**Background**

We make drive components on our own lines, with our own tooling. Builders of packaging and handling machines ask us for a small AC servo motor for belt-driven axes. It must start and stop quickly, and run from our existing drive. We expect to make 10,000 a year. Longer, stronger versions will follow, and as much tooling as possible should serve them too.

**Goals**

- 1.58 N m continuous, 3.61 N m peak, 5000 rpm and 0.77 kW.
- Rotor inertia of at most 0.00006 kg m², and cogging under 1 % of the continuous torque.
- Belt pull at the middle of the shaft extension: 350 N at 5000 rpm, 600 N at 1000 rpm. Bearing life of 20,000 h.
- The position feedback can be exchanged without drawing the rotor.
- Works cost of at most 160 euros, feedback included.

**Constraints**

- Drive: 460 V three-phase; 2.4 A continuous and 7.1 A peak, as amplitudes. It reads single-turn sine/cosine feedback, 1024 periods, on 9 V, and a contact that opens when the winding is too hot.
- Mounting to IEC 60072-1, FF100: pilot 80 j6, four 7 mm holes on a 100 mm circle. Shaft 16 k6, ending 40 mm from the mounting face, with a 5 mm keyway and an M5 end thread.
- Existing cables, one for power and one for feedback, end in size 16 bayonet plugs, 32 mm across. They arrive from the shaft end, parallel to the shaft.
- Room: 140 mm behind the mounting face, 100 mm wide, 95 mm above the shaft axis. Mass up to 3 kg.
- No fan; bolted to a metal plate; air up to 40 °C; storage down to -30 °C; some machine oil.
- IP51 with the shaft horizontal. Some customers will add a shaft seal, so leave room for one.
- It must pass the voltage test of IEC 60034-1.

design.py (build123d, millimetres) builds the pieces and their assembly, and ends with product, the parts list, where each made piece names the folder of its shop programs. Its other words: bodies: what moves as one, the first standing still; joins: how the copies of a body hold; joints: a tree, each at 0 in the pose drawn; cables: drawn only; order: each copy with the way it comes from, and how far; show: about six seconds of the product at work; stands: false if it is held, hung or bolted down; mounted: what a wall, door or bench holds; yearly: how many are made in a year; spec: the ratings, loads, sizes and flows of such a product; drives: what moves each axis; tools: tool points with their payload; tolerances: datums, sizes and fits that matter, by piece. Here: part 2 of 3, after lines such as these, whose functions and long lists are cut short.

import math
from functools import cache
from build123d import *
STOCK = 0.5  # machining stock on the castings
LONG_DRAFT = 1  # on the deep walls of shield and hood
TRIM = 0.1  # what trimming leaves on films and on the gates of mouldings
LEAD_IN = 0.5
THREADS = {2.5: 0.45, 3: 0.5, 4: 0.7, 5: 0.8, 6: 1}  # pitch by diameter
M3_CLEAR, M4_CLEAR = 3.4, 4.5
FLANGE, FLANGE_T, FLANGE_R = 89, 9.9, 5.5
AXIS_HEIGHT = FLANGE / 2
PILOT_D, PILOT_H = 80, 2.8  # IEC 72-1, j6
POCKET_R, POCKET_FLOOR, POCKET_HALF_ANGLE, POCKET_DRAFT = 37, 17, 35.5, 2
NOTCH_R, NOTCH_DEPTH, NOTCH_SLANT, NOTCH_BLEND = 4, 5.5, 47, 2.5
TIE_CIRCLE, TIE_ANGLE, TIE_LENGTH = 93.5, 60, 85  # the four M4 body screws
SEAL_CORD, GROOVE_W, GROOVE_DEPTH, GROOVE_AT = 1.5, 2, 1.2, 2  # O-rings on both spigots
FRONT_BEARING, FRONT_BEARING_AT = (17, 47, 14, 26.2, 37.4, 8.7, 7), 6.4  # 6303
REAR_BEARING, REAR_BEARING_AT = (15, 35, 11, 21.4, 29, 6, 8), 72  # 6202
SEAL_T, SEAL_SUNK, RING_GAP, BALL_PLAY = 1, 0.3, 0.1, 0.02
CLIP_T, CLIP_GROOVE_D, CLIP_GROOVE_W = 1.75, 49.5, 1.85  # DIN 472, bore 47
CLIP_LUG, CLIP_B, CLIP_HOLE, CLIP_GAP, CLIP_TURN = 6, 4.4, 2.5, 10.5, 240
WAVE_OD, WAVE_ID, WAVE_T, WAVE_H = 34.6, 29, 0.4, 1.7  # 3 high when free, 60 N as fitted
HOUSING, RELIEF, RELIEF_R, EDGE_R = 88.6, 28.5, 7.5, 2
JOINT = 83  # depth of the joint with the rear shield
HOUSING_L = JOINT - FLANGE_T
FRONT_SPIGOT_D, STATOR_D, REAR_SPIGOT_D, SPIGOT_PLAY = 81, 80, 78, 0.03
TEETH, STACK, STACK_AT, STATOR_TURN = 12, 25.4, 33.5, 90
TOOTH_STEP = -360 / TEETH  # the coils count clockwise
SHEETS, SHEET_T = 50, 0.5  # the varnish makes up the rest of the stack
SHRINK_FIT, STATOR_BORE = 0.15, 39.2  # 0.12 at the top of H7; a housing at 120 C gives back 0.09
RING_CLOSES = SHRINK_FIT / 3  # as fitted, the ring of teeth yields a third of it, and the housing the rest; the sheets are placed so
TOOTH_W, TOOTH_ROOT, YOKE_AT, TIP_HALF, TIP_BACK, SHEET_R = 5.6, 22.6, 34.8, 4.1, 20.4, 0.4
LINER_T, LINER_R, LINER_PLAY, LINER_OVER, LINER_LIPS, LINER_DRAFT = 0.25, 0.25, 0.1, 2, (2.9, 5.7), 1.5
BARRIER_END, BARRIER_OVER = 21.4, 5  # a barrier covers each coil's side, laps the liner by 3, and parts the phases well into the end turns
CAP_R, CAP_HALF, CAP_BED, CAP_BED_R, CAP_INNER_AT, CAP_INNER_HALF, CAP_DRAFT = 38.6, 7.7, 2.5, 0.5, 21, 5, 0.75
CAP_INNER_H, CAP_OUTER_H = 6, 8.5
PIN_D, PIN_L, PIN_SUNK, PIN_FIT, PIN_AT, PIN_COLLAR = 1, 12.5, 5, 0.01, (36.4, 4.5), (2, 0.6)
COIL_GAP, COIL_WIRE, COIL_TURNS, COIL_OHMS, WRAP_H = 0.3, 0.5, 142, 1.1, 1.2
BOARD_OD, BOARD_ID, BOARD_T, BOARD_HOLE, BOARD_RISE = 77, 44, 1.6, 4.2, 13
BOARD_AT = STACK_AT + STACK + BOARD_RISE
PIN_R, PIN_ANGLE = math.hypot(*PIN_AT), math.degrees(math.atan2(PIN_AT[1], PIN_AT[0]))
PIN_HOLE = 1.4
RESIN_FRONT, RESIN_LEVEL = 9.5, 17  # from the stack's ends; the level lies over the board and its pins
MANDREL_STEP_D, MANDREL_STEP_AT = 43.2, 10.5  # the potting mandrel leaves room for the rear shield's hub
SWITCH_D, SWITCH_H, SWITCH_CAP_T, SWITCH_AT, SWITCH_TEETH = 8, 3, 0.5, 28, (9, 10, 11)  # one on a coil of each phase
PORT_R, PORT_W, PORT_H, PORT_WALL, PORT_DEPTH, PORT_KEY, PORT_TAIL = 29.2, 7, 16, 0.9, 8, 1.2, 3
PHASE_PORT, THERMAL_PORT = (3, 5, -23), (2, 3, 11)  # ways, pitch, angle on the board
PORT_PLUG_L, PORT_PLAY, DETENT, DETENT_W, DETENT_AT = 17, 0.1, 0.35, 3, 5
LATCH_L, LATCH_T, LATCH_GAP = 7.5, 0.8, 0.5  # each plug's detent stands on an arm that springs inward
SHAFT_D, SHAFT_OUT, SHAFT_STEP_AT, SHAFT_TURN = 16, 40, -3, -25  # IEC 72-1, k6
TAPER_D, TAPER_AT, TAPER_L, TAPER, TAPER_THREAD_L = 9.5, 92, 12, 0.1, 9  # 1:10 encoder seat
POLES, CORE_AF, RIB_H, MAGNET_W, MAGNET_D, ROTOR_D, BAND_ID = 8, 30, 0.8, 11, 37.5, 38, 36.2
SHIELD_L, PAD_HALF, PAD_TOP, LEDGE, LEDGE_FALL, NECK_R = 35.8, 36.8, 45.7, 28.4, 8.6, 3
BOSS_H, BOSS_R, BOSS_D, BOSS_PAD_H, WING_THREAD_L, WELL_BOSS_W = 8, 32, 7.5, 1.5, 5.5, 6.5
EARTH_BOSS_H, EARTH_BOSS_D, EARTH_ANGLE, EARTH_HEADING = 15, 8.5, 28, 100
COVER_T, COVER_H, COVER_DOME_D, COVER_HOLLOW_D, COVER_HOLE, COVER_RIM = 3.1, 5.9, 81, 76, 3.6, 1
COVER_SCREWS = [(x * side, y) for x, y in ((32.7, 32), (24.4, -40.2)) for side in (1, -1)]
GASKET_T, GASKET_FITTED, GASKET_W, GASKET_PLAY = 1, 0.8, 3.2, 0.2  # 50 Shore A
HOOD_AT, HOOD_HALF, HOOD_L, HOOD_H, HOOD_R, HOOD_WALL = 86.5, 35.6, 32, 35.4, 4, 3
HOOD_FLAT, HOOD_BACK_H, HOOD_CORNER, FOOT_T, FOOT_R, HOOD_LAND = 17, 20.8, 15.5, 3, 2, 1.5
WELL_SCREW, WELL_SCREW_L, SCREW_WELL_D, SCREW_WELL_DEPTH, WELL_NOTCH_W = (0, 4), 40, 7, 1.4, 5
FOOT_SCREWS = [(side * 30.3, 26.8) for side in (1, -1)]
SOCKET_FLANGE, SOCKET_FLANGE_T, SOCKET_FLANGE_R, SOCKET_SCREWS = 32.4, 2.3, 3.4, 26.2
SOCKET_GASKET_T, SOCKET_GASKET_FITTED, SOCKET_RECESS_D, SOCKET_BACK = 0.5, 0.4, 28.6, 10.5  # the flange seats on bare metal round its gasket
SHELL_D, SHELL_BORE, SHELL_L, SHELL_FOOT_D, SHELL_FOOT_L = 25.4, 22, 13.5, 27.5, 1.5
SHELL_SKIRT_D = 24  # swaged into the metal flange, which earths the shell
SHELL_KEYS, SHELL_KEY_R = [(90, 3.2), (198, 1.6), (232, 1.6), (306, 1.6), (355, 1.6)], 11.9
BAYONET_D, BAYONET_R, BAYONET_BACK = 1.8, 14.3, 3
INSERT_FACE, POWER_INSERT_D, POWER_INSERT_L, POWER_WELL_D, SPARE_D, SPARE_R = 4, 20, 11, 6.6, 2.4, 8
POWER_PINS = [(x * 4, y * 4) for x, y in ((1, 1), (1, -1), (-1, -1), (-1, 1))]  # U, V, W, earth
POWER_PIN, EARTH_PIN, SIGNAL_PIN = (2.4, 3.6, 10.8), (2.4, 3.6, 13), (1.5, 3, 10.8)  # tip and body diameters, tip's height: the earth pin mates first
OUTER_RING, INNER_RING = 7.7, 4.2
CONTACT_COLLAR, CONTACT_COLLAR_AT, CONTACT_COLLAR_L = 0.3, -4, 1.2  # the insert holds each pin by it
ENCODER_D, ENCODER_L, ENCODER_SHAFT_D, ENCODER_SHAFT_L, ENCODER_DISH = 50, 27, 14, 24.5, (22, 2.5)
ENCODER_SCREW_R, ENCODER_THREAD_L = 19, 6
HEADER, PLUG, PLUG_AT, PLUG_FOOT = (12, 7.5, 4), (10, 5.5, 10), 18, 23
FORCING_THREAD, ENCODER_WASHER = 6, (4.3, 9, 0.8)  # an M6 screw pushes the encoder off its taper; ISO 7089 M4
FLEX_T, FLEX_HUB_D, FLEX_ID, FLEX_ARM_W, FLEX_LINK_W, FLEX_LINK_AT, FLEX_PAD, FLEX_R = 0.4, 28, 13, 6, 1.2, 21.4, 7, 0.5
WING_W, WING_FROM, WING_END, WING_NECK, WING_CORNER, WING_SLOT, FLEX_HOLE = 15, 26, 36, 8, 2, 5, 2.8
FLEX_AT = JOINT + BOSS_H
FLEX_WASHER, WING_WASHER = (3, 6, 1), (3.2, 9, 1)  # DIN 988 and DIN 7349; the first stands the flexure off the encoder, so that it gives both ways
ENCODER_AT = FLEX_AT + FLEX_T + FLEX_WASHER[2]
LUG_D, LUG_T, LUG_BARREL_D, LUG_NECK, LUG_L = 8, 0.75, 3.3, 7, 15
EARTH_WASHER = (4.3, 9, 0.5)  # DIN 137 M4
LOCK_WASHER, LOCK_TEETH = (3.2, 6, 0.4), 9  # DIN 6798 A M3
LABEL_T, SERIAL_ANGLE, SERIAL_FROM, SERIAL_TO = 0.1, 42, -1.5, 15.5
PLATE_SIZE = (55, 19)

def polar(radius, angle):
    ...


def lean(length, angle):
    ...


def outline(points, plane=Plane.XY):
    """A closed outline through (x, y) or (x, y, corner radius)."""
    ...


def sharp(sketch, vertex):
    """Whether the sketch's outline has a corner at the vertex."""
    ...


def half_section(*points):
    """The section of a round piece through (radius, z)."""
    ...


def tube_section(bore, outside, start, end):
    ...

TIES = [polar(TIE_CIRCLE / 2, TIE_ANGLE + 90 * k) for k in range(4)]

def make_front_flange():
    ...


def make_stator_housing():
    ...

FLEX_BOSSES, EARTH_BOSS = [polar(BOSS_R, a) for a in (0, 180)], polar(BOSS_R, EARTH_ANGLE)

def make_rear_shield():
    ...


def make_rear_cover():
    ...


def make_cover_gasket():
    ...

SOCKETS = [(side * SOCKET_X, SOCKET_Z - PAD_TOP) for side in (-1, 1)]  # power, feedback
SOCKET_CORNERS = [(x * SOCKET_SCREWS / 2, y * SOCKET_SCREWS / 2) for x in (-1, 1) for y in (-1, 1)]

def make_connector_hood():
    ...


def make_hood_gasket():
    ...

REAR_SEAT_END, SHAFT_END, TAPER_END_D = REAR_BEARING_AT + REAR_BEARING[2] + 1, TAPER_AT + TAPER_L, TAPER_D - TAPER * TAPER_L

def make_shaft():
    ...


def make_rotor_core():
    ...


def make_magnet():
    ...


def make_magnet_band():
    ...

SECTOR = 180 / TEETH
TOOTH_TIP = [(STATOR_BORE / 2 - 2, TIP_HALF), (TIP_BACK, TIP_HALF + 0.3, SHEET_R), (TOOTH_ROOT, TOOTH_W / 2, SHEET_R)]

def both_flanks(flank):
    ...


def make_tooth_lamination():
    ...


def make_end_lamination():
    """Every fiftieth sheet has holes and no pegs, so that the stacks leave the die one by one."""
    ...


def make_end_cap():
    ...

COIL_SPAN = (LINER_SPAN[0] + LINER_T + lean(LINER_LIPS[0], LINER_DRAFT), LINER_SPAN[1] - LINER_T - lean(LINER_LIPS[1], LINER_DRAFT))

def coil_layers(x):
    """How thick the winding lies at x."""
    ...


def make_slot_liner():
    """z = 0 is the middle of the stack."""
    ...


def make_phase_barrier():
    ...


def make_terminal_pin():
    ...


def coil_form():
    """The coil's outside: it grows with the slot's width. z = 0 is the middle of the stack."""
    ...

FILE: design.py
def make_coil():
    with BuildPart() as coil:
        add(coil_form())
        with BuildSketch(Plane.YZ):
            RectangleRounded(TOOTH_W + 2 * LINER_T, STACK + 2 * CAP_BED, CAP_BED_R)
        extrude(amount=YOKE_AT, mode=Mode.SUBTRACT)
        eye = coil.edges().filter_by(lambda e: abs(e.center().Y) < TOOTH_W / 2 + LINER_T + 0.01 and abs(e.center().Z) < STACK / 2 + CAP_BED + 0.01 and e.bounding_box().size.X < 0.01)
        chamfer(eye, LINER_R)
        with Locations(*[(PIN_AT[0], side * PIN_AT[1]) for side in (1, -1)]):
            Hole(PIN_D / 2)
    return coil.part


def port_place(port):
    """On the board's top face: x along the row of contacts, y outward."""
    return Rot(0, 0, port[2] - 90) * Pos(0, PORT_R, BOARD_T)


def port_ways(port):
    ways, pitch, _ = port
    return [(pitch * (k - (ways - 1) / 2), 0) for k in range(ways)]


def port_length(port):
    return port[0] * port[1] + 2


PINS = [polar(PIN_R, k * TOOTH_STEP + side * PIN_ANGLE) for k in range(TEETH) for side in (1, -1)]  # start and finish of each coil
PHASE_PADS = [tuple((port_place(PHASE_PORT) * Pos(x, y)).position)[:2] for x, y in port_ways(PHASE_PORT)]  # in the order of PHASES
THERMAL_HOLE = polar(PORT_R, THERMAL_PORT[2])
SWITCH_SEAT = Pos(SWITCH_AT, 0, STACK / 2 + CAP_BED + coil_layers(SWITCH_AT)) * Rot(0, -SECTOR, 0)  # flat on an end turn
SWITCH_MIDDLE = SWITCH_CAP_T + SWITCH_H / 2


def make_interconnect_board():
    with BuildPart() as board:
        revolve(tube_section(BOARD_ID, BOARD_OD, 0, BOARD_T))
        with Locations(*PINS, *PHASE_PADS):
            Hole(PIN_HOLE / 2)
        with Locations(THERMAL_HOLE):
            Hole(BOARD_HOLE / 2)
    return board.part


def port_inside(port, play=0):
    """The socket's opening, or the plug in it: one cut corner is the key."""
    x, y = port_length(port) / 2 - PORT_WALL - play, PORT_W / 2 - PORT_WALL - play
    return outline([(-x, -y), (x - PORT_KEY, -y), (x, PORT_KEY - y), (x, y), (-x, y)])


def port_socket(port):
    with BuildPart() as socket:
        Box(port_length(port), PORT_W, PORT_H, align=(Align.CENTER, Align.CENTER, Align.MIN))
        with Locations((0, 0, PORT_H - PORT_DEPTH)):
            add(extrude(port_inside(port), PORT_DEPTH, dir=(0, 0, 1), mode=Mode.PRIVATE), mode=Mode.SUBTRACT)
        chamfer(socket.faces().sort_by(Axis.Z)[-1].inner_wires()[0].edges(), LEAD_IN)
        with Locations((0, PORT_W / 2, PORT_H - PORT_DEPTH + DETENT_AT + PORT_PLAY)):  # window for the plug's detent
            Box(DETENT_W + 0.4, 2 * PORT_WALL, 2.2, align=(Align.CENTER, Align.CENTER, Align.MAX), mode=Mode.SUBTRACT)
    return socket.part


def make_phase_socket():
    with BuildPart() as socket:
        add(port_socket(PHASE_PORT))
        with Locations(*port_ways(PHASE_PORT)):
            Hole(PIN_D / 2)
    return socket.part


def make_socket_pin():
    with BuildPart() as pin:
        with Locations((0, 0, -PORT_TAIL)):
            Cylinder(PIN_D / 2, PORT_TAIL + PORT_H - 2, align=(Align.CENTER, Align.CENTER, Align.MIN))
    return pin.part


def make_thermal_socket():
    """The thermostats' leads come through its hollow foot, and touch no copper of the board."""
    with BuildPart() as socket:
        add(port_socket(THERMAL_PORT))
        Cylinder(BOARD_HOLE / 2 - PORT_PLAY, BOARD_T, align=(Align.CENTER, Align.CENTER, Align.MAX))
        with Locations((0, 0, -BOARD_T)):
            Cylinder(BOARD_HOLE / 2 - 0.7, BOARD_T + PORT_TAIL, align=(Align.CENTER, Align.CENTER, Align.MIN), mode=Mode.SUBTRACT)
    return socket.part


def make_port_plug(port):
    face = PORT_W / 2 - PORT_WALL - PORT_PLAY
    with BuildPart() as plug:
        extrude(port_inside(port, PORT_PLAY), PORT_PLUG_L, dir=(0, 0, 1))
        with Locations((0, face, DETENT_AT - 2 + LATCH_L)):  # root of the detent's arm
            Box(DETENT_W + 2 * LATCH_GAP, LATCH_T + LATCH_GAP, LATCH_L + LATCH_GAP, align=(Align.CENTER, Align.MAX, Align.MAX), mode=Mode.SUBTRACT)
            Box(DETENT_W, LATCH_T, LATCH_L, align=(Align.CENTER, Align.MAX, Align.MAX))
        detent = [(face, DETENT_AT - 2), (face + PORT_PLAY + DETENT, DETENT_AT - 0.6), (face + PORT_PLAY + DETENT, DETENT_AT - 0.3), (face, DETENT_AT)]
        extrude(outline(detent, Plane.YZ), DETENT_W / 2, both=True)
        with Locations(*port_ways(port)):
            Hole(PIN_D / 2, PORT_DEPTH)
        with Locations(*[(x, y, PORT_PLUG_L) for x, y in port_ways(port)]):
            Box(2, 2, 4, mode=Mode.SUBTRACT)
    return plug.part


def make_thermal_switch():
    with BuildPart() as switch:
        revolve(half_section((0, SWITCH_CAP_T), (SWITCH_D / 2, SWITCH_CAP_T), (SWITCH_D / 2, SWITCH_CAP_T + SWITCH_H, 0.6), (0, SWITCH_CAP_T + SWITCH_H)))
    return switch.part


def switch_cap_form():
    radius, high = SWITCH_D / 2 + SWITCH_CAP_T, 2 * SWITCH_MIDDLE
    with BuildPart() as form:
        revolve(half_section((0, 0), (radius, 0, SWITCH_CAP_T), (radius, high, 1.1), (0, high)))
    return form.part


def make_switch_cap():
    with BuildPart() as cap:
        add(switch_cap_form())
        add(make_thermal_switch(), mode=Mode.SUBTRACT)
        with Locations((0, 0, SWITCH_MIDDLE)):  # it closes round a lead on each side
            Cylinder(0.5, 2 * SWITCH_D, rotation=(90, 0, 0), mode=Mode.SUBTRACT)
    return cap.part


def make_encapsulation():
    """Cast under vacuum in the upright housing, and cured at 120 C. A plug seals the front spigot's bore and forms the front face, a mandrel through the
    teeth forms the bore and draws out to the rear, and the resin stands level over the board. z = 0 is the middle of the stack."""
    half, bore, step = STACK / 2, STATOR_BORE / 2, MANDREL_STEP_D / 2
    front, board, level = -half - RESIN_FRONT, half + BOARD_RISE, half + RESIN_LEVEL
    mandrel = [(step + lean(RESIN_LEVEL - MANDREL_STEP_AT, LONG_DRAFT), level), (step, half + MANDREL_STEP_AT, 0.5), (bore, half + MANDREL_STEP_AT - 1), (bore, front + 2 * LEAD_IN), (bore + LEAD_IN, front)]
    with BuildPart() as tooth:  # the room that a wound tooth takes; the resin between its wires counts with the coil
        add(coil_form())
        extrude(outline(both_flanks([*[p[:2] for p in TOOTH_TIP], (YOKE_AT, TOOTH_W / 2)])), half, both=True)
        extrude(outline(both_flanks([(TOOTH_ROOT, TOOTH_W / 2), (YOKE_AT, TOOTH_W / 2)])), half + CAP_BED, both=True)
        for start, end, reach, height in ((CAP_INNER_AT, COIL_SPAN[0], CAP_INNER_HALF, CAP_INNER_H), (COIL_SPAN[1], CAP_R + TRIM, CAP_HALF, CAP_OUTER_H)):
            extrude(outline(both_flanks([(start, reach), (end, reach)])), half + height, both=True)
        with Locations(*[(PIN_AT[0], side * PIN_AT[1], half + CAP_OUTER_H - PIN_SUNK) for side in (1, -1)]):
            add(make_terminal_pin())
    with BuildPart() as resin:
        revolve(half_section(*mandrel, (STATOR_D / 2, front), (STATOR_D / 2, half), (REAR_SPIGOT_D / 2, half), (REAR_SPIGOT_D / 2, level)))
        for inner, outer, over in ((TOOTH_ROOT, STATOR_D, 0), (TOOTH_ROOT, YOKE_AT, LINER_OVER + TRIM), (COIL_SPAN[1], YOKE_AT, BARRIER_OVER + TRIM)):  # yoke, liners and barriers
            with BuildSketch():
                RegularPolygon(outer, TEETH, major_radius=False, rotation=SECTOR)
                RegularPolygon(inner, TEETH, major_radius=False, rotation=SECTOR, mode=Mode.SUBTRACT)
            extrude(amount=half + over, both=True, mode=Mode.SUBTRACT)
        with PolarLocations(BARRIER_END, TEETH, SECTOR):
            Box(YOKE_AT - BARRIER_END + 1, 2 * COIL_GAP, STACK + 2 * (BARRIER_OVER + TRIM), align=(Align.MIN, Align.CENTER, Align.CENTER), mode=Mode.SUBTRACT)
        with PolarLocations(0, TEETH):
            add(tooth.part, mode=Mode.SUBTRACT)
        revolve(tube_section(BOARD_ID, BOARD_OD, board, board + BOARD_T), mode=Mode.SUBTRACT)
        with Locations(*[Rot(0, 0, k * TOOTH_STEP) * SWITCH_SEAT * Pos(0, 0, -0.01) for k in SWITCH_TEETH]):
            add(switch_cap_form(), mode=Mode.SUBTRACT)
        for port in (PHASE_PORT, THERMAL_PORT):
            with Locations(Pos(0, 0, board) * port_place(port)):
                Box(port_length(port), PORT_W, PORT_H, align=(Align.CENTER, Align.CENTER, Align.MIN), mode=Mode.SUBTRACT)
        with Locations(*[(x, y, board + BOARD_T) for x, y in PHASE_PADS]):
            Hole(PIN_D / 2, PORT_TAIL)
    return resin.part


# ---------------------------------------------------------------- encoder and flexure
def wing_slot():
    with BuildSketch() as slot:
        SlotArc(CenterArc((0, 0), BOSS_R, -WING_SLOT, 2 * WING_SLOT, mode=Mode.PRIVATE), M3_CLEAR)
    return slot.sketch


ENCODER_SCREWS = [(0, side * ENCODER_SCREW_R) for side in (1, -1)]


def make_encoder_flexure():
    """Flat: links along y tie a cross to the wings, and links along x tie it to the encoder. Torque pulls the links lengthwise; run-out and growth bend them."""
    x, y = FLEX_LINK_AT, ENCODER_SCREW_R
    with BuildPart() as flexure:
        with BuildSketch() as flat:
            Circle(FLEX_HUB_D / 2)
            for side in (1, -1):
                Rectangle(2 * FLANGE, FLEX_ARM_W, rotation=side * math.degrees(math.atan2(y, x)))
            Rectangle(2 * x + FLEX_LINK_W, 2 * y + FLEX_LINK_W, mode=Mode.INTERSECT)
            with PolarLocations(x, 2):
                Rectangle(FLEX_LINK_W, 2 * y)
                Rectangle(WING_END - WING_CORNER - x, WING_NECK, align=(Align.MIN, Align.CENTER))
            with PolarLocations(WING_FROM, 2):
                RectangleRounded(WING_END - WING_FROM, WING_W, WING_CORNER, align=(Align.MIN, Align.CENTER))
            with Locations(*ENCODER_SCREWS):
                Rectangle(2 * x, FLEX_LINK_W)
                RectangleRounded(FLEX_PAD, FLEX_PAD, WING_CORNER)
            fillet([v for v in flat.vertices() if sharp(flat.sketch, v)], FLEX_R)
            Circle(FLEX_ID / 2, mode=Mode.SUBTRACT)
            with Locations(*ENCODER_SCREWS):
                Circle(FLEX_HOLE / 2, mode=Mode.SUBTRACT)
            with PolarLocations(0, 2):
                add(wing_slot(), mode=Mode.SUBTRACT)  # to set the commutation angle
        extrude(amount=FLEX_T)
    return flexure.part


def make_encoder_body():
    bore, rim, (dish, sunk) = ENCODER_SHAFT_D / 2 + RING_GAP, ENCODER_D / 2, ENCODER_DISH
    with BuildPart() as body:
        revolve(half_section((bore, 0), (rim, 0, 1), (rim, 6), (rim - 0.5, 6), (rim - 0.5, ENCODER_L, 1.5), (dish / 2, ENCODER_L), (bore, ENCODER_L - sunk)))
        with Locations((0, PLUG_FOOT, PLUG_AT)):
            Box(HEADER[0], HEADER[2], HEADER[1], align=(Align.CENTER, Align.MIN, Align.CENTER))
            Box(PLUG[0], PLUG[2], PLUG[1], align=(Align.CENTER, Align.MIN, Align.CENTER), mode=Mode.SUBTRACT)
        with Locations((0, PLUG_FOOT, PLUG_AT + PLUG[1] / 2)):  # way for the plug's key
            Box(2, PLUG[2], 1.2, align=(Align.CENTER, Align.MIN, Align.CENTER), mode=Mode.SUBTRACT)
        with Locations(*ENCODER_SCREWS):
            Hole(2.5 / 2, ENCODER_THREAD_L)
    return body.part


FORCING_FROM = SHAFT_END - ENCODER_AT + 1


def make_encoder_shaft():
    with BuildPart() as shaft:
        revolve(half_section(((TAPER_D - TAPER * (ENCODER_AT - TAPER_AT)) / 2, 0), (ENCODER_SHAFT_D / 2, 0), (ENCODER_SHAFT_D / 2, ENCODER_SHAFT_L), (FORCING_THREAD / 2, ENCODER_SHAFT_L),
                             (FORCING_THREAD / 2, FORCING_FROM), (TAPER_END_D / 2 - TAPER / 2, FORCING_FROM)))
    return shaft.part


PLUG_WAYS = [(2.2 * (k - 1.5), 1.2 * row) for row in (-1, 1) for k in range(4)]


def make_encoder_plug():
    with BuildPart() as plug:
        Box(PLUG[0], PLUG[1], PLUG[2], align=(Align.CENTER, Align.CENTER, Align.MIN))
        with Locations((0, PLUG[1] / 2)):
            Box(1.8, 1, PLUG[2], align=(Align.CENTER, Align.CENTER, Align.MIN))  # key
        with Locations(*[(x, y, PLUG[2]) for x, y in PLUG_WAYS]):
            Box(1.4, 1.4, 2, mode=Mode.SUBTRACT)
    return plug.part


# ---------------------------------------------------------------- receptacles: z = 0 is the flange's face, +z the mating side
SIGNAL_PINS = [polar(OUTER_RING, a) for a in (90, 60, 30, 0, -30, -60)] + [polar(INNER_RING, a) for a in (105, 45, -15, -75)]
EMPTY_CAVITIES = [polar(OUTER_RING, a) for a in (120, 150, 180, 210, 240, 270)] + [polar(INNER_RING, a) for a in (165, 225)] + [(0, 0)]
SOCKET_END = -SOCKET_FLANGE_T - SOCKET_BACK


def contact_collar(body):
    with BuildPart() as collar:
        with Locations((0, 0, CONTACT_COLLAR_AT)):
            Cylinder((body + CONTACT_COLLAR) / 2, CONTACT_COLLAR_L)
    return collar.part


def make_receptacle_flange():
    with BuildPart() as flange:
        with BuildSketch():
            RectangleRounded(SOCKET_FLANGE, SOCKET_FLANGE, SOCKET_FLANGE_R)
            Circle(SHELL_SKIRT_D / 2, mode=Mode.SUBTRACT)
            with Locations(*SOCKET_CORNERS):
                Circle(3.2 / 2, mode=Mode.SUBTRACT)
        extrude(amount=-SOCKET_FLANGE_T)
    return flange.part


def receptacle_blank():
    with BuildPart() as blank:
        revolve(half_section((0, SOCKET_END), (SHELL_BORE / 2, SOCKET_END, 1), (SHELL_BORE / 2, INSERT_FACE), (0, INSERT_FACE)))
    return blank.part


def make_power_receptacle():
    with BuildPart() as body:
        add(receptacle_blank())
        revolve(half_section((0, 0), (POWER_INSERT_D / 2, 0), (POWER_INSERT_D / 2, POWER_INSERT_L, 0.4), (0, POWER_INSERT_L)))
        with Locations(*[(x, y, POWER_INSERT_L) for x, y in POWER_PINS]):
            CounterBoreHole(POWER_PIN[1] / 2, POWER_WELL_D / 2, POWER_INSERT_L - INSERT_FACE)
        with Locations(*POWER_PINS):
            add(contact_collar(POWER_PIN[1]), mode=Mode.SUBTRACT)
        with Locations((0, 0, POWER_INSERT_L)), PolarLocations(SPARE_R, 4):
            Hole(SPARE_D / 2, POWER_INSERT_L)
    return body.part


def make_feedback_receptacle():
    with BuildPart() as body:
        add(receptacle_blank())
        with Locations(*[(x, y, INSERT_FACE) for x, y in SIGNAL_PINS]):
            Hole(SIGNAL_PIN[1] / 2)
        with Locations(*SIGNAL_PINS):
            add(contact_collar(SIGNAL_PIN[1]), mode=Mode.SUBTRACT)
        with Locations(*[(x, y, INSERT_FACE) for x, y in EMPTY_CAVITIES]):
            Hole(SIGNAL_PIN[1] / 2, SOCKET_BACK)
    return body.part


def make_bayonet_shell():
    with BuildPart() as shell:
        revolve(half_section((SHELL_BORE / 2, -SOCKET_FLANGE_T), (SHELL_SKIRT_D / 2, -SOCKET_FLANGE_T), (SHELL_SKIRT_D / 2, 0), (SHELL_FOOT_D / 2, 0), (SHELL_FOOT_D / 2, SHELL_FOOT_L / 2),
                             (SHELL_D / 2, SHELL_FOOT_L), (SHELL_D / 2, SHELL_L, 0.3), (SHELL_BORE / 2, SHELL_L, 0.3)))
        for angle, width in SHELL_KEYS:
            with Locations(Rot(0, 0, angle) * Pos(0, 0, INSERT_FACE)):
                Box(SHELL_KEY_R - width / 20, width, SHELL_L, align=(Align.MIN, Align.CENTER, Align.MIN), mode=Mode.SUBTRACT)
        with Locations(*[Rot(0, 0, a) * Pos(BAYONET_R, 0, SHELL_L - BAYONET_BACK) * Rot(0, 90, 0) for a in (30, 150, 270)]):
            Cylinder(BAYONET_D / 2, BAYONET_R - SHELL_D / 2 + 0.5, align=(Align.CENTER, Align.CENTER, Align.MAX))
    return shell.part


def make_contact(tip, body, height):
    with BuildPart() as contact:
        revolve(half_section((0, SOCKET_END), (body / 2, SOCKET_END), (body / 2, INSERT_FACE - 2), (tip / 2, INSERT_FACE - 1), (tip / 2, height, 0.4 * tip), (0, height)))
        add(contact_collar(body))
    return contact.part


def make_receptacle_gasket():
    with BuildPart() as gasket:
        revolve(tube_section(SHELL_SKIRT_D, SOCKET_RECESS_D - 2 * GASKET_PLAY, 0, SOCKET_GASKET_T))
    return gasket.part


# ---------------------------------------------------------------- standard parts
def make_bearing_ring(bearing, outer):
    bore, outside, width, inner_shoulder, outer_shoulder, ball, _ = bearing
    seat, shoulder = (outside / 2, outer_shoulder / 2) if outer else (bore / 2, inner_shoulder / 2)
    with BuildPart() as ring:
        revolve(half_section((seat, 0, 0.8), (shoulder, 0), (shoulder, width), (seat, width, 0.8)))
        with Locations((0, 0, width / 2)):
            Torus((inner_shoulder + outer_shoulder) / 4, ball / 2 + BALL_PLAY, mode=Mode.SUBTRACT)  # raceway
    return ring.part


def make_ball_set(bearing):
    _, _, width, inner_shoulder, outer_shoulder, ball, count = bearing
    pitch = (inner_shoulder + outer_shoulder) / 2
    with BuildPart() as balls:
        revolve(tube_section(pitch - ball / 3, pitch + ball / 3, width / 2 - 0.5, width / 2 + 0.5))  # cage
        with Locations((0, 0, width / 2)), PolarLocations(pitch / 2, count, 180 / count):
            Sphere(ball / 2)
    return balls.part


def make_bearing_seal(bearing):
    with BuildPart() as seal:
        revolve(tube_section(bearing[3] + 2 * RING_GAP, bearing[4], 0, SEAL_T))
    return seal.part


def make_circlip():
    outer = CLIP_GROOVE_D / 2
    reach, across = outer - CLIP_LUG + CLIP_HOLE, CLIP_GAP / 2 + CLIP_HOLE
    turn = math.asin(across / reach)
    with BuildPart() as clip:
        with BuildSketch() as flat:
            Circle(outer)
            with Locations((0, -0.2 * CLIP_B)):
                Circle(outer - 0.8 * CLIP_B, mode=Mode.SUBTRACT)  # it thins toward its lugs
            holes = [(side * across, -reach * math.cos(turn)) for side in (-1, 1)]
            with Locations(*holes):
                Circle(CLIP_HOLE + 0.2)
            Polygon((0, 0), polar(FLANGE, -90 - math.degrees(turn) + 7), polar(FLANGE, -90 + math.degrees(turn) - 7), align=None, mode=Mode.SUBTRACT)
            with Locations(*holes):
                Circle(CLIP_HOLE / 2, mode=Mode.SUBTRACT)
        extrude(amount=CLIP_T)
    return clip.part


def make_wave_spring():
    wave = (WAVE_H - WAVE_T) / 2
    rims = [Edge.make_spline([(*polar(d / 2, a), wave + wave * math.cos(math.radians(3 * a))) for a in range(0, 360, 10)], periodic=True) for d in (WAVE_ID, WAVE_OD)]
    with BuildPart() as spring:
        extrude(Face.make_surface_from_curves(*rims), amount=WAVE_T, dir=(0, 0, 1))
    return spring.part


def make_o_ring(outside):
    with BuildPart() as ring:
        Torus((outside - SEAL_CORD) / 2, SEAL_CORD / 2)
    return ring.part


def make_earth_lug():
    with BuildPart() as lug:
        with BuildSketch():
            Circle(LUG_D / 2)
            Rectangle(LUG_NECK + 1, 0.85 * LUG_BARREL_D, align=(Align.MIN, Align.CENTER))
            Circle(4.3 / 2, mode=Mode.SUBTRACT)
        extrude(amount=LUG_T)
        with BuildSketch(Plane.YZ.offset(LUG_NECK)):
            with Locations((0, LUG_BARREL_D / 2)):
                Circle(LUG_BARREL_D / 2)
                Circle(LUG_BARREL_D / 2 - LUG_T, mode=Mode.SUBTRACT)
        extrude(amount=LUG_L - LUG_NECK)
    return lug.part


def make_washer(bore, outside, thickness):
    with BuildPart() as washer:
        revolve(tube_section(bore, outside, 0, thickness))
    return washer.part


def make_lock_washer():
    with BuildPart() as washer:
        add(make_washer(*LOCK_WASHER))
        with PolarLocations(LOCK_WASHER[1] / 2, LOCK_TEETH):  # the teeth are drawn pressed flat
            Box(1.4, 0.3, 1, mode=Mode.SUBTRACT)
    return washer.part


def shank(thread, length):
    tip = 0.11 * thread
    return [(0, -length), (thread / 2 - tip, -length), (thread / 2, tip - length), (thread / 2, 0)]


def make_cap_screw(length):  # ISO 4762 M4
    with BuildPart() as screw:
        revolve(half_section(*shank(4, length), (3.5, 0), (3.5, 3.6), (3.15, 4), (0, 4)))
        with BuildSketch(Plane.XY.offset(4)):
            RegularPolygon(1.5, 6, major_radius=False)
        extrude(amount=-2.2, mode=Mode.SUBTRACT)
    return screw.part


def make_pan_screw(thread, length):  # ISO 7045
    head, high = {2.5: (5, 2.1), 3: (5.6, 2.4), 4: (8, 3.1)}[thread]
    with BuildPart() as screw:
        revolve(half_section(*shank(thread, length), (head / 2, 0), (head / 2, 0.75 * high, 0.5 * high), (0.2 * head, high), (0, high)))
        recess = [(-0.3 * head, high), (-0.08 * head, 0.3 * high), (0.08 * head, 0.3 * high), (0.3 * head, high)]
        for plane in (Plane.XZ, Plane.YZ):
            extrude(outline(recess, plane), 0.06 * head, both=True, mode=Mode.SUBTRACT)
    return screw.part


def make_serial_label():
    wall = [(POCKET_R - lean(z + PILOT_H + 2 * STOCK, POCKET_DRAFT), z) for z in (SERIAL_FROM, SERIAL_TO)]
    with BuildPart() as label:
        revolve(half_section(*wall, *[(r - LABEL_T, z) for r, z in reversed(wall)]), revolution_arc=SERIAL_ANGLE)
    return label.part

def make_rating_plate():
    with BuildPart() as plate:
        with BuildSketch():
            RectangleRounded(*PLATE_SIZE, 1.5)
        extrude(amount=LABEL_T)
    return plate.part


# ---------------------------------------------------------------- places
def at(depth, turn=0):
    """On the axis at that depth, z toward the rear, turned as seen from the rear."""
    return Location(Plane((0, depth, AXIS_HEIGHT), x_dir=(-1, 0, 0), z_dir=(0, 1, 0))) * Rot(0, 0, turn)


FLIP = Rot(180, 0, 0)
SQUEEZE = (GASKET_FITTED - GASKET_T) / 2
SHIELD, ENCODER, BOARD = at(JOINT), at(ENCODER_AT), at(BOARD_AT, STATOR_TURN)
COVER_AT = JOINT + SHIELD_L
HOOD = Pos(0, HOOD_AT, AXIS_HEIGHT + PAD_TOP)
POWER, FEEDBACK = [HOOD * Pos(x, -SOCKET_FLANGE_T, z) * Rot(90, 0, 0) for x, z in SOCKETS]
FOOT_SEATS, COVER_SEATS = [HOOD * Pos(x, y, FOOT_T) for x, y in FOOT_SCREWS], [at(COVER_AT + COVER_T) * Pos(x, y) for x, y in COVER_SCREWS]
TOOTH = [at(STACK_AT + STACK / 2, STATOR_TURN + k * TOOTH_STEP) for k in range(TEETH)]
SHEET_PITCH = (STACK - SHEET_T) / (SHEETS - 1)
SWITCHES = [TOOTH[k] * SWITCH_SEAT for k in SWITCH_TEETH]
PHASE_SOCKET, THERMAL_SOCKET = BOARD * port_place(PHASE_PORT), BOARD * port_place(THERMAL_PORT)
PHASE_PLUG, THERMAL_PLUG = [socket * Pos(0, 0, PORT_H - PORT_DEPTH) for socket in (PHASE_SOCKET, THERMAL_SOCKET)]
LUG = SHIELD * Pos(*EARTH_BOSS, EARTH_BOSS_H) * Rot(0, 0, EARTH_HEADING)
PLUG_PLACE = ENCODER * Pos(0, PLUG_FOOT, PLUG_AT) * Rot(-90, 0, 0) * Rot(0, 0, 180)

if __name__ == "__main__":
    lamination, end_cap, liner, pin, coil, magnet = make_tooth_lamination(), make_end_cap(), make_slot_liner(), make_terminal_pin(), make_coil(), make_magnet()
    shell, socket_gasket, power_pin, signal_pin = make_bayonet_shell(), make_receptacle_gasket(), make_contact(*POWER_PIN), make_contact(*SIGNAL_PIN)
    body_screw, front_seal, rear_seal = make_cap_screw(TIE_LENGTH), make_bearing_seal(FRONT_BEARING), make_bearing_seal(REAR_BEARING)
    m2_5x6, m3x6, m3x8, spacer, lock_washer = make_pan_screw(2.5, 6), make_pan_screw(3, 6), make_pan_screw(3, 8), make_washer(*FLEX_WASHER), make_lock_washer()
    end_lamination, switch, switch_cap, socket_pin = make_end_lamination(), make_thermal_switch(), make_switch_cap(), make_socket_pin()
    barrier, socket_flange, wing_washer = make_phase_barrier(), make_receptacle_flange(), make_washer(*WING_WASHER)
    assembly = Compound(children=[
        at(0) * make_front_flange(),  # Front flange-1
        at(FLANGE_T) * make_stator_housing(),  # Stator housing-1
        SHIELD * make_rear_shield(),  # Rear shield-1
        at(COVER_AT) * make_rear_cover(),  # Rear cover-1
        at(COVER_AT + SQUEEZE) * make_cover_gasket(),  # Cover gasket-1
        HOOD * make_connector_hood(),  # Connector hood-1
        HOOD * Pos(0, 0, SQUEEZE) * make_hood_gasket(),  # Hood gasket-1
        at(0, SHAFT_TURN) * make_shaft(),  # Shaft-1
        at(STACK_AT) * make_rotor_core(),  # Rotor core-1
        *[at(STACK_AT, 360 * (k + 0.5) / POLES) * magnet for k in range(POLES)],  # Magnet
        at(STACK_AT) * make_magnet_band(),  # Magnet band-1
        *[tooth * Pos(-RING_CLOSES / 2, 0, k * SHEET_PITCH - STACK / 2) * lamination for tooth in TOOTH for k in range(SHEETS - 1)],  # Tooth lamination
        *[tooth * Pos(-RING_CLOSES / 2, 0, STACK / 2 - SHEET_T) * end_lamination for tooth in TOOTH],  # End lamination
        *[tooth * end * Pos(0, 0, STACK / 2) * end_cap for tooth in TOOTH for end in (FLIP, Pos())],  # End cap
        *[tooth * side * liner for tooth in TOOTH for side in (FLIP, Pos())],  # Slot liner
        *[tooth * side * barrier for side in (FLIP, Pos()) for tooth in TOOTH],  # Phase barrier
        *[BOARD * Pos(x, y, CAP_OUTER_H - PIN_SUNK - BOARD_RISE) * pin for x, y in PINS],  # Terminal pin
        *[tooth * coil for tooth in TOOTH],  # Coil
        BOARD * make_interconnect_board(),  # Interconnect board-1
        *[seat * switch for seat in SWITCHES],  # Thermal switch
        *[seat * switch_cap for seat in SWITCHES],  # Switch cap
        PHASE_SOCKET * make_phase_socket(),  # Phase socket-1
        *[PHASE_SOCKET * Pos(x, y) * socket_pin for x, y in port_ways(PHASE_PORT)],  # Socket pin
        THERMAL_SOCKET * make_thermal_socket(),  # Thermal socket-1
        PHASE_PLUG * make_port_plug(PHASE_PORT),  # Phase plug-1
        THERMAL_PLUG * make_port_plug(THERMAL_PORT),  # Thermal plug-1
        TOOTH[0] * make_encapsulation(),  # Encapsulation-1
        at(FRONT_BEARING_AT) * make_bearing_ring(FRONT_BEARING, outer=False),  # Front bearing inner ring-1
        at(FRONT_BEARING_AT) * make_bearing_ring(FRONT_BEARING, outer=True),  # Front bearing outer ring-1
        at(FRONT_BEARING_AT) * make_ball_set(FRONT_BEARING),  # Front bearing balls-1
        *[at(FRONT_BEARING_AT + z) * front_seal for z in (SEAL_SUNK, FRONT_BEARING[2] - SEAL_SUNK - SEAL_T)],  # Front bearing seal
        at(FRONT_BEARING_AT - CLIP_T, CLIP_TURN) * make_circlip(),  # Circlip-1
        at(REAR_BEARING_AT) * make_bearing_ring(REAR_BEARING, outer=False),  # Rear bearing inner ring-1
        at(REAR_BEARING_AT) * make_bearing_ring(REAR_BEARING, outer=True),  # Rear bearing outer ring-1
        at(REAR_BEARING_AT) * make_ball_set(REAR_BEARING),  # Rear bearing balls-1
        *[at(REAR_BEARING_AT + z) * rear_seal for z in (SEAL_SUNK, REAR_BEARING[2] - SEAL_SUNK - SEAL_T)],  # Rear bearing seal
        at(REAR_BEARING_AT + REAR_BEARING[2]) * make_wave_spring(),  # Wave spring-1
        at(FLANGE_T + GROOVE_AT + GROOVE_W / 2) * make_o_ring(FRONT_SPIGOT_D),  # Front O-ring-1
        at(JOINT - GROOVE_AT - GROOVE_W / 2) * make_o_ring(REAR_SPIGOT_D),  # Rear O-ring-1
        *[at(NOTCH_DEPTH) * Pos(x, y) * FLIP * body_screw for x, y in TIES],  # Body screw
        at(FLEX_AT) * make_encoder_flexure(),  # Encoder flexure-1
        ENCODER * make_encoder_body(),  # Encoder body-1
        ENCODER * make_encoder_shaft(),  # Encoder shaft-1
        PLUG_PLACE * make_encoder_plug(),  # Encoder plug-1
        at(ENCODER_AT + ENCODER_SHAFT_L) * make_washer(*ENCODER_WASHER),  # Encoder washer-1
        at(ENCODER_AT + ENCODER_SHAFT_L + ENCODER_WASHER[2]) * make_cap_screw(20),  # Encoder screw-1
        *[at(FLEX_AT + FLEX_T) * Pos(x, y) * spacer for x, y in ENCODER_SCREWS],  # Flexure washer
        *[at(FLEX_AT) * Pos(x, y) * FLIP * m2_5x6 for x, y in ENCODER_SCREWS],  # Flexure screw
        *[SHIELD * Pos(x, y, BOSS_H + FLEX_T) * wing_washer for x, y in FLEX_BOSSES],  # Wing washer
        *[SHIELD * Pos(x, y, BOSS_H + FLEX_T + WING_WASHER[2]) * m3x6 for x, y in FLEX_BOSSES],  # Wing screw
        LUG * make_earth_lug(),  # Earth lug-1
        LUG * Pos(0, 0, LUG_T) * make_washer(*EARTH_WASHER),  # Earth washer-1
        LUG * Pos(0, 0, LUG_T + EARTH_WASHER[2]) * make_pan_screw(4, 8),  # Earth screw-1
        POWER * make_power_receptacle(),  # Power receptacle-1
        POWER * shell,  # Power shell-1
        POWER * socket_flange,  # Power flange-1
        *[POWER * Pos(x, y) * power_pin for x, y in POWER_PINS[:3]],  # Power pin
        POWER * Pos(*POWER_PINS[3]) * make_contact(*EARTH_PIN),  # Earth pin-1
        FEEDBACK * make_feedback_receptacle(),  # Feedback receptacle-1
        FEEDBACK * shell,  # Feedback shell-1
        FEEDBACK * socket_flange,  # Feedback flange-1
        *[FEEDBACK * Pos(x, y) * signal_pin for x, y in SIGNAL_PINS],  # Signal pin
        *[place * Pos(0, 0, -SOCKET_FLANGE_T - (SOCKET_GASKET_T + SOCKET_GASKET_FITTED) / 2) * socket_gasket for place in (POWER, FEEDBACK)],  # Receptacle gasket
        *[place * Pos(x, y) * m3x6 for place in (POWER, FEEDBACK) for x, y in SOCKET_CORNERS],  # Receptacle screw
        HOOD * Pos(*WELL_SCREW, HOOD_H - SCREW_WELL_DEPTH) * make_pan_screw(3, WELL_SCREW_L),  # Well screw-1
        *[seat * lock_washer for seat in FOOT_SEATS + COVER_SEATS],  # Lock washer
        *[seat * Pos(0, 0, LOCK_WASHER[2]) * m3x8 for seat in FOOT_SEATS],  # Hood screw
        *[seat * Pos(0, 0, LOCK_WASHER[2]) * m3x8 for seat in COVER_SEATS],  # Cover screw
        at(0, -90 - SERIAL_ANGLE / 2) * make_serial_label(),  # Serial label-1
        Location(Plane((HOUSING / 2, FLANGE_T + HOUSING_L / 2, AXIS_HEIGHT), x_dir=(0, 1, 0), z_dir=(1, 0, 0))) * make_rating_plate(),  # Rating plate-1
    ])


# ---------------------------------------------------------------- product
def copies(name, count, first=1):
    return [f"{name}-{first + k}" for k in range(count)]


def way(place, point, heading):
    """A point on a cable and the cable's heading there, given in a piece's coordinates."""
    start = (place * Pos(*point)).position
    return ["frame", [round(v, 2) for v in start], [round(v, 3) for v in ((place * Pos(*point) * Pos(*heading)).position - start).normalized()]]


def from_plug(plug, spot):
    return way(plug, (*spot, PORT_PLUG_L - 1), (0, 0, 1))


def at_switch(k, side, heading):
    return way(SWITCHES[k], (0, side * SWITCH_D / 2, SWITCH_MIDDLE), (0, heading, 0))


def under_board(radius, angle, heading):
    return way(BOARD * Rot(0, 0, angle), (radius, 0, -4.8), heading)


def into_thermal_socket(x):
    return [way(THERMAL_SOCKET, (x, 0, z), (0, 0, 1)) for z in (-BOARD_T, PORT_TAIL)]


def to_pin(receptacle, spot):
    return way(receptacle, (*spot, SOCKET_END), (0, 0, 1))


def wire(d, colour, *through):
    return {"d": d, "finish": f"{colour} plastic", "through": list(through)}


def put(names, way_in=None, travel=0, **more):
    step = {"put": [names] if isinstance(names, str) else names, **more}
    return {**step, "from": way_in, "travel": travel} if way_in else step


FRONT, REAR, TOP, UP = [0, -1, 0], [0, 1, 0], [0, 0, 1], (0, 1, 0)
STACKS = [[*copies("Tooth lamination", SHEETS - 1, 1 + k * (SHEETS - 1)), f"End lamination-{k + 1}"] for k in range(TEETH)]
CAPS, LINERS, TERMINALS = [[copies(name, 2, 1 + 2 * k) for k in range(TEETH)] for name in ("End cap", "Slot liner", "Terminal pin")]
COILS, BARRIERS, MAGNETS = copies("Coil", TEETH), copies("Phase barrier", 2 * TEETH), copies("Magnet", POLES)
THERMOSTATS, SWITCH_CAPS, SOCKET_PINS = [copies(name, 3) for name in ("Thermal switch", "Switch cap", "Socket pin")]
FRONT_BEARING_PARTS, REAR_BEARING_PARTS = [[f"{end} bearing {part}" for part in ("inner ring-1", "outer ring-1", "balls-1", "seal-1", "seal-2")] for end in ("Front", "Rear")]
SIGNAL_COLOURS = ["black", "grey", "red", "pink", "brown", "yellow", "orange", "blue"]  # sine, cosine and data pairs, 9 V, common


def tooth_steps(k):
    """The die itself presses the sheets together: a tooth comes to the line as one stack."""
    sideways = [way(TOOTH[k], (0, 0, 0), (0, side, 0))[2] for side in (-1, 1)]
    return {"group": f"tooth {k + 1}", "steps": [
        put(STACKS[k][0]), *[put(sheet, REAR, 3) for sheet in STACKS[k][1:]], put(CAPS[k][0], FRONT, 10), put(CAPS[k][1], REAR, 10),
        *[put(liner, side, 15) for liner, side in zip(LINERS[k], sideways)], put(TERMINALS[k], REAR, 12), put(COILS[k], in_place="wound")]}


def made(folder, material, finish, **more):
    return {"folder": folder, "material": material, "finish": finish, **more}


def bought(name, material, finish, grams, **more):
    return {"bought": name, "material": material, "finish": finish, "grams": grams, **more}


def thread(d, start, heading, length):
    return {"male": False, "d": d, "pitch": THREADS[d], "from": list(start), "to": [a + length * b for a, b in zip(start, heading)]}


BLACK = "#1d1d1e paint"
BEARING_6303, BEARING_6202 = "ball bearing 6303-2RS C3, 17 x 47 x 14", "ball bearing 6202-2RS C3, 15 x 35 x 11"
ENCODER_UNIT = "optical sine/cosine encoder, single turn, 1024 periods, serial data, 9 V 0.08 A, taper hollow shaft with M6 forcing thread"
POWER_UNIT = "metal bayonet receptacle, shell 16, flange holes 26.2 square, 4 crimp pins, earth first, 600 V 20 A"
FEEDBACK_UNIT = "metal bayonet receptacle, shell 16, flange holes 26.2 square, 19 ways, 10 crimp pins, 250 V 5 A"
SWITCH_UNIT = "bimetal winding thermostat, 140 C, opens when hot, 2.5 A, reinforced insulation: cap and leads tested at 4 kV"
PHASE_UNIT = "keyed board socket for potting, 3 ways, pitch 5, 600 V 9 A, 150 C"

product = {
    "name": "AC servo motor, 100 mm bolt circle, 1.58 N m, 5000 rpm",
    "yearly": 10000,
    "pieces": {
        "Front flange": made("front_flange", "aluminium A380", "aluminium"),
        "Stator housing": made("stator_housing", "aluminium 6082-T6", BLACK),  # the shrink fit's stress at -30 C is too much for 6063-T6
        "Rear shield": made("rear_shield", "aluminium A380", BLACK),
        "Rear cover": made("rear_cover", "aluminium A380", BLACK),
        "Connector hood": made("connector_hood", "aluminium A380", BLACK),
        "Cover gasket": made("cover_gasket", "rubber NBR", "black rubber"),
        "Hood gasket": made("hood_gasket", "rubber NBR", "black rubber"),
        "Shaft": made("shaft", "alloy steel 42CrMo4", "steel"),
        "Rotor core": made("rotor_core", "sintered steel", "steel"),
        "Tooth lamination": made("tooth_lamination", "electrical steel M400-50A", "steel"),
        "End lamination": made("end_lamination", "electrical steel M400-50A", "steel"),
        "End cap": made("end_cap", "PPS-GF40", "#e4dcc4 plastic"),
        "Slot liner": made("slot_liner", "PPSU", "#e0c070 plastic"),  # insulating film for 180 C; the winding's hot spot is near 155 C when a thermostat opens
        "Phase barrier": made("phase_barrier", "PPSU", "#e0c070 plastic"),
        "Interconnect board": made("interconnect_board", "FR4", "green plastic"),
        "Encoder flexure": made("encoder_flexure", "stainless spring steel 301", "stainless steel"),
        "Magnet": bought("neodymium loaf magnet N42SH, 25.4 x 11 x 3.75, crown R10, poles in turn north and south", "neodymium", "nickel", 6.7),
        "Magnet band": bought("glass-fibre banding tape in epoxy, wound under tension", "glass fibre", "#cfd2a8 plastic", 3.4),
        "Coil": bought(f"enamelled copper wire {COIL_WIRE} mm, class H, {COIL_TURNS} turns, {COIL_OHMS} ohm", "copper", "copper", 21),
        "Terminal pin": bought("tinned terminal pin 1 x 12.5, collar, knurled foot", "phosphor bronze", "tin", 0.1),
        "Encapsulation": bought("epoxy potting resin, class H, vacuum cast", "epoxy resin", "clear", 76),
        "Thermal switch": bought(SWITCH_UNIT, "steel", "steel", 0.8),
        "Switch cap": bought(SWITCH_UNIT, "polyimide and aramid laminate", "white plastic", 0.15),
        "Phase socket": bought(PHASE_UNIT, "PPS-GF40", "#e4dcc4 plastic", 2),
        "Socket pin": bought(PHASE_UNIT, "phosphor bronze", "tin", 0.12),
        "Phase plug": bought("keyed crimp plug with detent, 3 ways, pitch 5, 600 V 9 A, 150 C", "PA6-GF30 V0", "white plastic", 2),
        "Thermal socket": bought("keyed crimp socket for potting, 2 ways, pitch 3, 2 A, 150 C", "PPS-GF40", "#e4dcc4 plastic", 1),
        "Thermal plug": bought("keyed crimp plug with detent, 2 ways, pitch 3, 2 A, 150 C", "PA6-GF30 V0", "white plastic", 0.8),
        "Front bearing inner ring": bought(BEARING_6303, "bearing steel 100Cr6", "steel", 29),
        "Front bearing outer ring": bought(BEARING_6303, "bearing steel 100Cr6", "steel", 62),
        "Front bearing balls": bought(BEARING_6303, "bearing steel 100Cr6", "steel", 21),
        "Front bearing seal": bought(BEARING_6303, "rubber NBR", "black rubber", 1.5),
        "Rear bearing inner ring": bought(BEARING_6202, "bearing steel 100Cr6", "steel", 13),
        "Rear bearing outer ring": bought(BEARING_6202, "bearing steel 100Cr6", "steel", 23),
        "Rear bearing balls": bought(BEARING_6202, "bearing steel 100Cr6", "steel", 8),
        "Rear bearing seal": bought(BEARING_6202, "rubber NBR", "black rubber", 0.5),
        "Circlip": bought("bore circlip DIN 472 47 x 1.75, groove 49.5 x 1.85", "spring steel", "blackened spring steel", 6.5, flexible=True),
        "Wave spring": bought("wave spring washer for bearing 6202, 34.6 x 29 x 0.4, 60 N", "spring steel", "bright steel", 0.9, flexible=True),
        "Front O-ring": {"bought": "ORING 78x1.5", "material": "rubber NBR"},
        "Rear O-ring": {"bought": "ORING 75x1.5", "material": "rubber NBR"},
        "Encoder body": bought(ENCODER_UNIT, "aluminium", "nickel", 140, threads=[thread(2.5, (x, y, 0), (0, 0, 1), ENCODER_THREAD_L) for x, y in ENCODER_SCREWS]),
        "Encoder shaft": bought(ENCODER_UNIT, "stainless steel 304", "stainless steel", 21, threads=[thread(FORCING_THREAD, (0, 0, ENCODER_SHAFT_L), (0, 0, -1), ENCODER_SHAFT_L - FORCING_FROM)]),
        "Encoder plug": bought("keyed crimp plug, 2 x 4 ways, 1 A", "PA6", "#1f62d0 plastic", 0.8),
        "Power receptacle": bought(POWER_UNIT, "PA6-GF30 V0", "black plastic", 8.5),
        "Power shell": bought(POWER_UNIT, "brass", "nickel", 15),
        "Power flange": bought(POWER_UNIT, "zinc", BLACK, 8.5),  # bare on its back and under the screws' heads
        "Power pin": bought(POWER_UNIT, "brass", "gold", 1.5),
        "Earth pin": bought(POWER_UNIT, "brass", "gold", 1.6),
        "Feedback receptacle": bought(FEEDBACK_UNIT, "PA6-GF30 V0", "black plastic", 6),
        "Feedback shell": bought(FEEDBACK_UNIT, "brass", "nickel", 15),
        "Feedback flange": bought(FEEDBACK_UNIT, "zinc", BLACK, 8.5),
        "Signal pin": bought(FEEDBACK_UNIT, "brass", "gold", 0.6),
        "Receptacle gasket": bought("flat sealing ring 24 x 28.2 x 0.5", "rubber NBR", "black rubber", 0.1),
        "Earth lug": bought("crimp ring terminal M4, 0.5-1.5 mm2", "copper, tinned", "tin", 0.6),
        "Earth washer": {"bought": "DIN137 M4"},
        "Earth screw": {"bought": "ISO7045 M4x8"},
        "Lock washer": bought("serrated lock washer DIN 6798 A M3, 3.2 x 6 x 0.4", "spring steel", "blackened steel", 0.06),
        "Flexure washer": bought("shim ring 3 x 6 x 1, steel, DIN 988", "steel", "steel", 0.17),
        "Wing washer": bought("thick washer M3, 3.2 x 9 x 1, zinc steel, DIN 7349", "steel", "zinc steel", 0.44),
        "Encoder washer": {"bought": "ISO7089 M4"},
        # Screws without a lock washer under the head carry a locking patch (DIN 267-27), which the standard names don't say
        "Body screw": {"bought": f"ISO4762 M4x{TIE_LENGTH}", "finish": "blackened steel"},
        "Encoder screw": {"bought": "ISO4762 M4x20"},
        "Flexure screw": {"bought": "ISO7045 M2.5x6"},
        "Wing screw": {"bought": "ISO7045 M3x6"},
        "Receptacle screw": {"bought": "ISO7045 M3x6", "finish": "blackened steel"},
        "Well screw": bought("pan head screw DIN 7985 M3 x 40", "steel", "blackened steel", 2.2, threads=[{**thread(3, (0, 0, 0), (0, 0, -1), WELL_SCREW_L), "male": True}]),
        "Hood screw": {"bought": "ISO7045 M3x8", "finish": "blackened steel"},
        "Cover screw": {"bought": "ISO7045 M3x8", "finish": "blackened steel"},
        "Serial label": bought("self-adhesive polyester label 27 x 13.5", "PET", "white plastic", 0.05, flexible=True),
        "Rating plate": bought("self-adhesive polyester label 55 x 19", "PET", "light grey plastic", 0.15, flexible=True),
    },
    "bodies": {
        "frame": ["Stator housing-1"],
        "rotor": ["Shaft-1", "Rotor core-1", *MAGNETS, "Magnet band-1", "Front bearing inner ring-1", "Front bearing balls-1", "Rear bearing inner ring-1",
                  "Rear bearing balls-1", "Encoder shaft-1", "Encoder washer-1", "Encoder screw-1"],
    },
    "joins": [
        *[[a, b, "press"] for stack in STACKS for a, b in zip(stack, stack[1:])],  # interlocks
        *[[COILS[k], wrapped, "tie"] for k in range(TEETH) for wrapped in CAPS[k] + LINERS[k]],
        *[[pin, other, how] for k in range(TEETH) for pin in TERMINALS[k] for other, how in ((CAPS[k][1], "press"), (COILS[k], "solder"), ("Interconnect board-1", "solder"))],
        # The closed ring of teeth is shrunk into the housing, which no pair of copies can say, and the resin bonds every sheet, not only the first
        *[["Encapsulation-1", potted, "glue"] for potted in ("Stator housing-1", *SWITCH_CAPS, "Thermal socket-1", "Interconnect board-1", *COILS, *BARRIERS, *[stack[0] for stack in STACKS])],
        *[[pin, "Interconnect board-1", "solder"] for pin in SOCKET_PINS],
        *[[f"{circuit} plug-1", f"{circuit} socket-1", "snap"] for circuit in ("Phase", "Thermal")],
        *[[magnet, other, "glue"] for magnet in MAGNETS for other in ("Rotor core-1", "Magnet band-1")],
        *[[seated, "Shaft-1", "press"] for seated in ("Rotor core-1", "Front bearing inner ring-1", "Rear bearing inner ring-1")],
        ["Encoder plug-1", "Encoder body-1", "press"],  # held by its contacts' springs, and pulled by hand
        ["Serial label-1", "Front flange-1", "glue"],
        ["Rating plate-1", "Stator housing-1", "glue"],
    ],
    "joints": [{"name": "shaft", "type": "hinge", "on": "frame", "moves": "rotor", "at": [0, 0, AXIS_HEIGHT], "axis": FRONT}],
    "drives": [{"joint": "shaft", "by": ["Coil-1", "Magnet-1"], "rated": 1.58, "peak": 3.61, "speed": 30000, "brake": False}],
    "tools": [{"on": "Shaft-1", "at": [0, -SHAFT_OUT / 2, AXIS_HEIGHT], "payload_kg": 35}],  # the load is a belt's pull of 350 N at 5000 rpm, not a mass
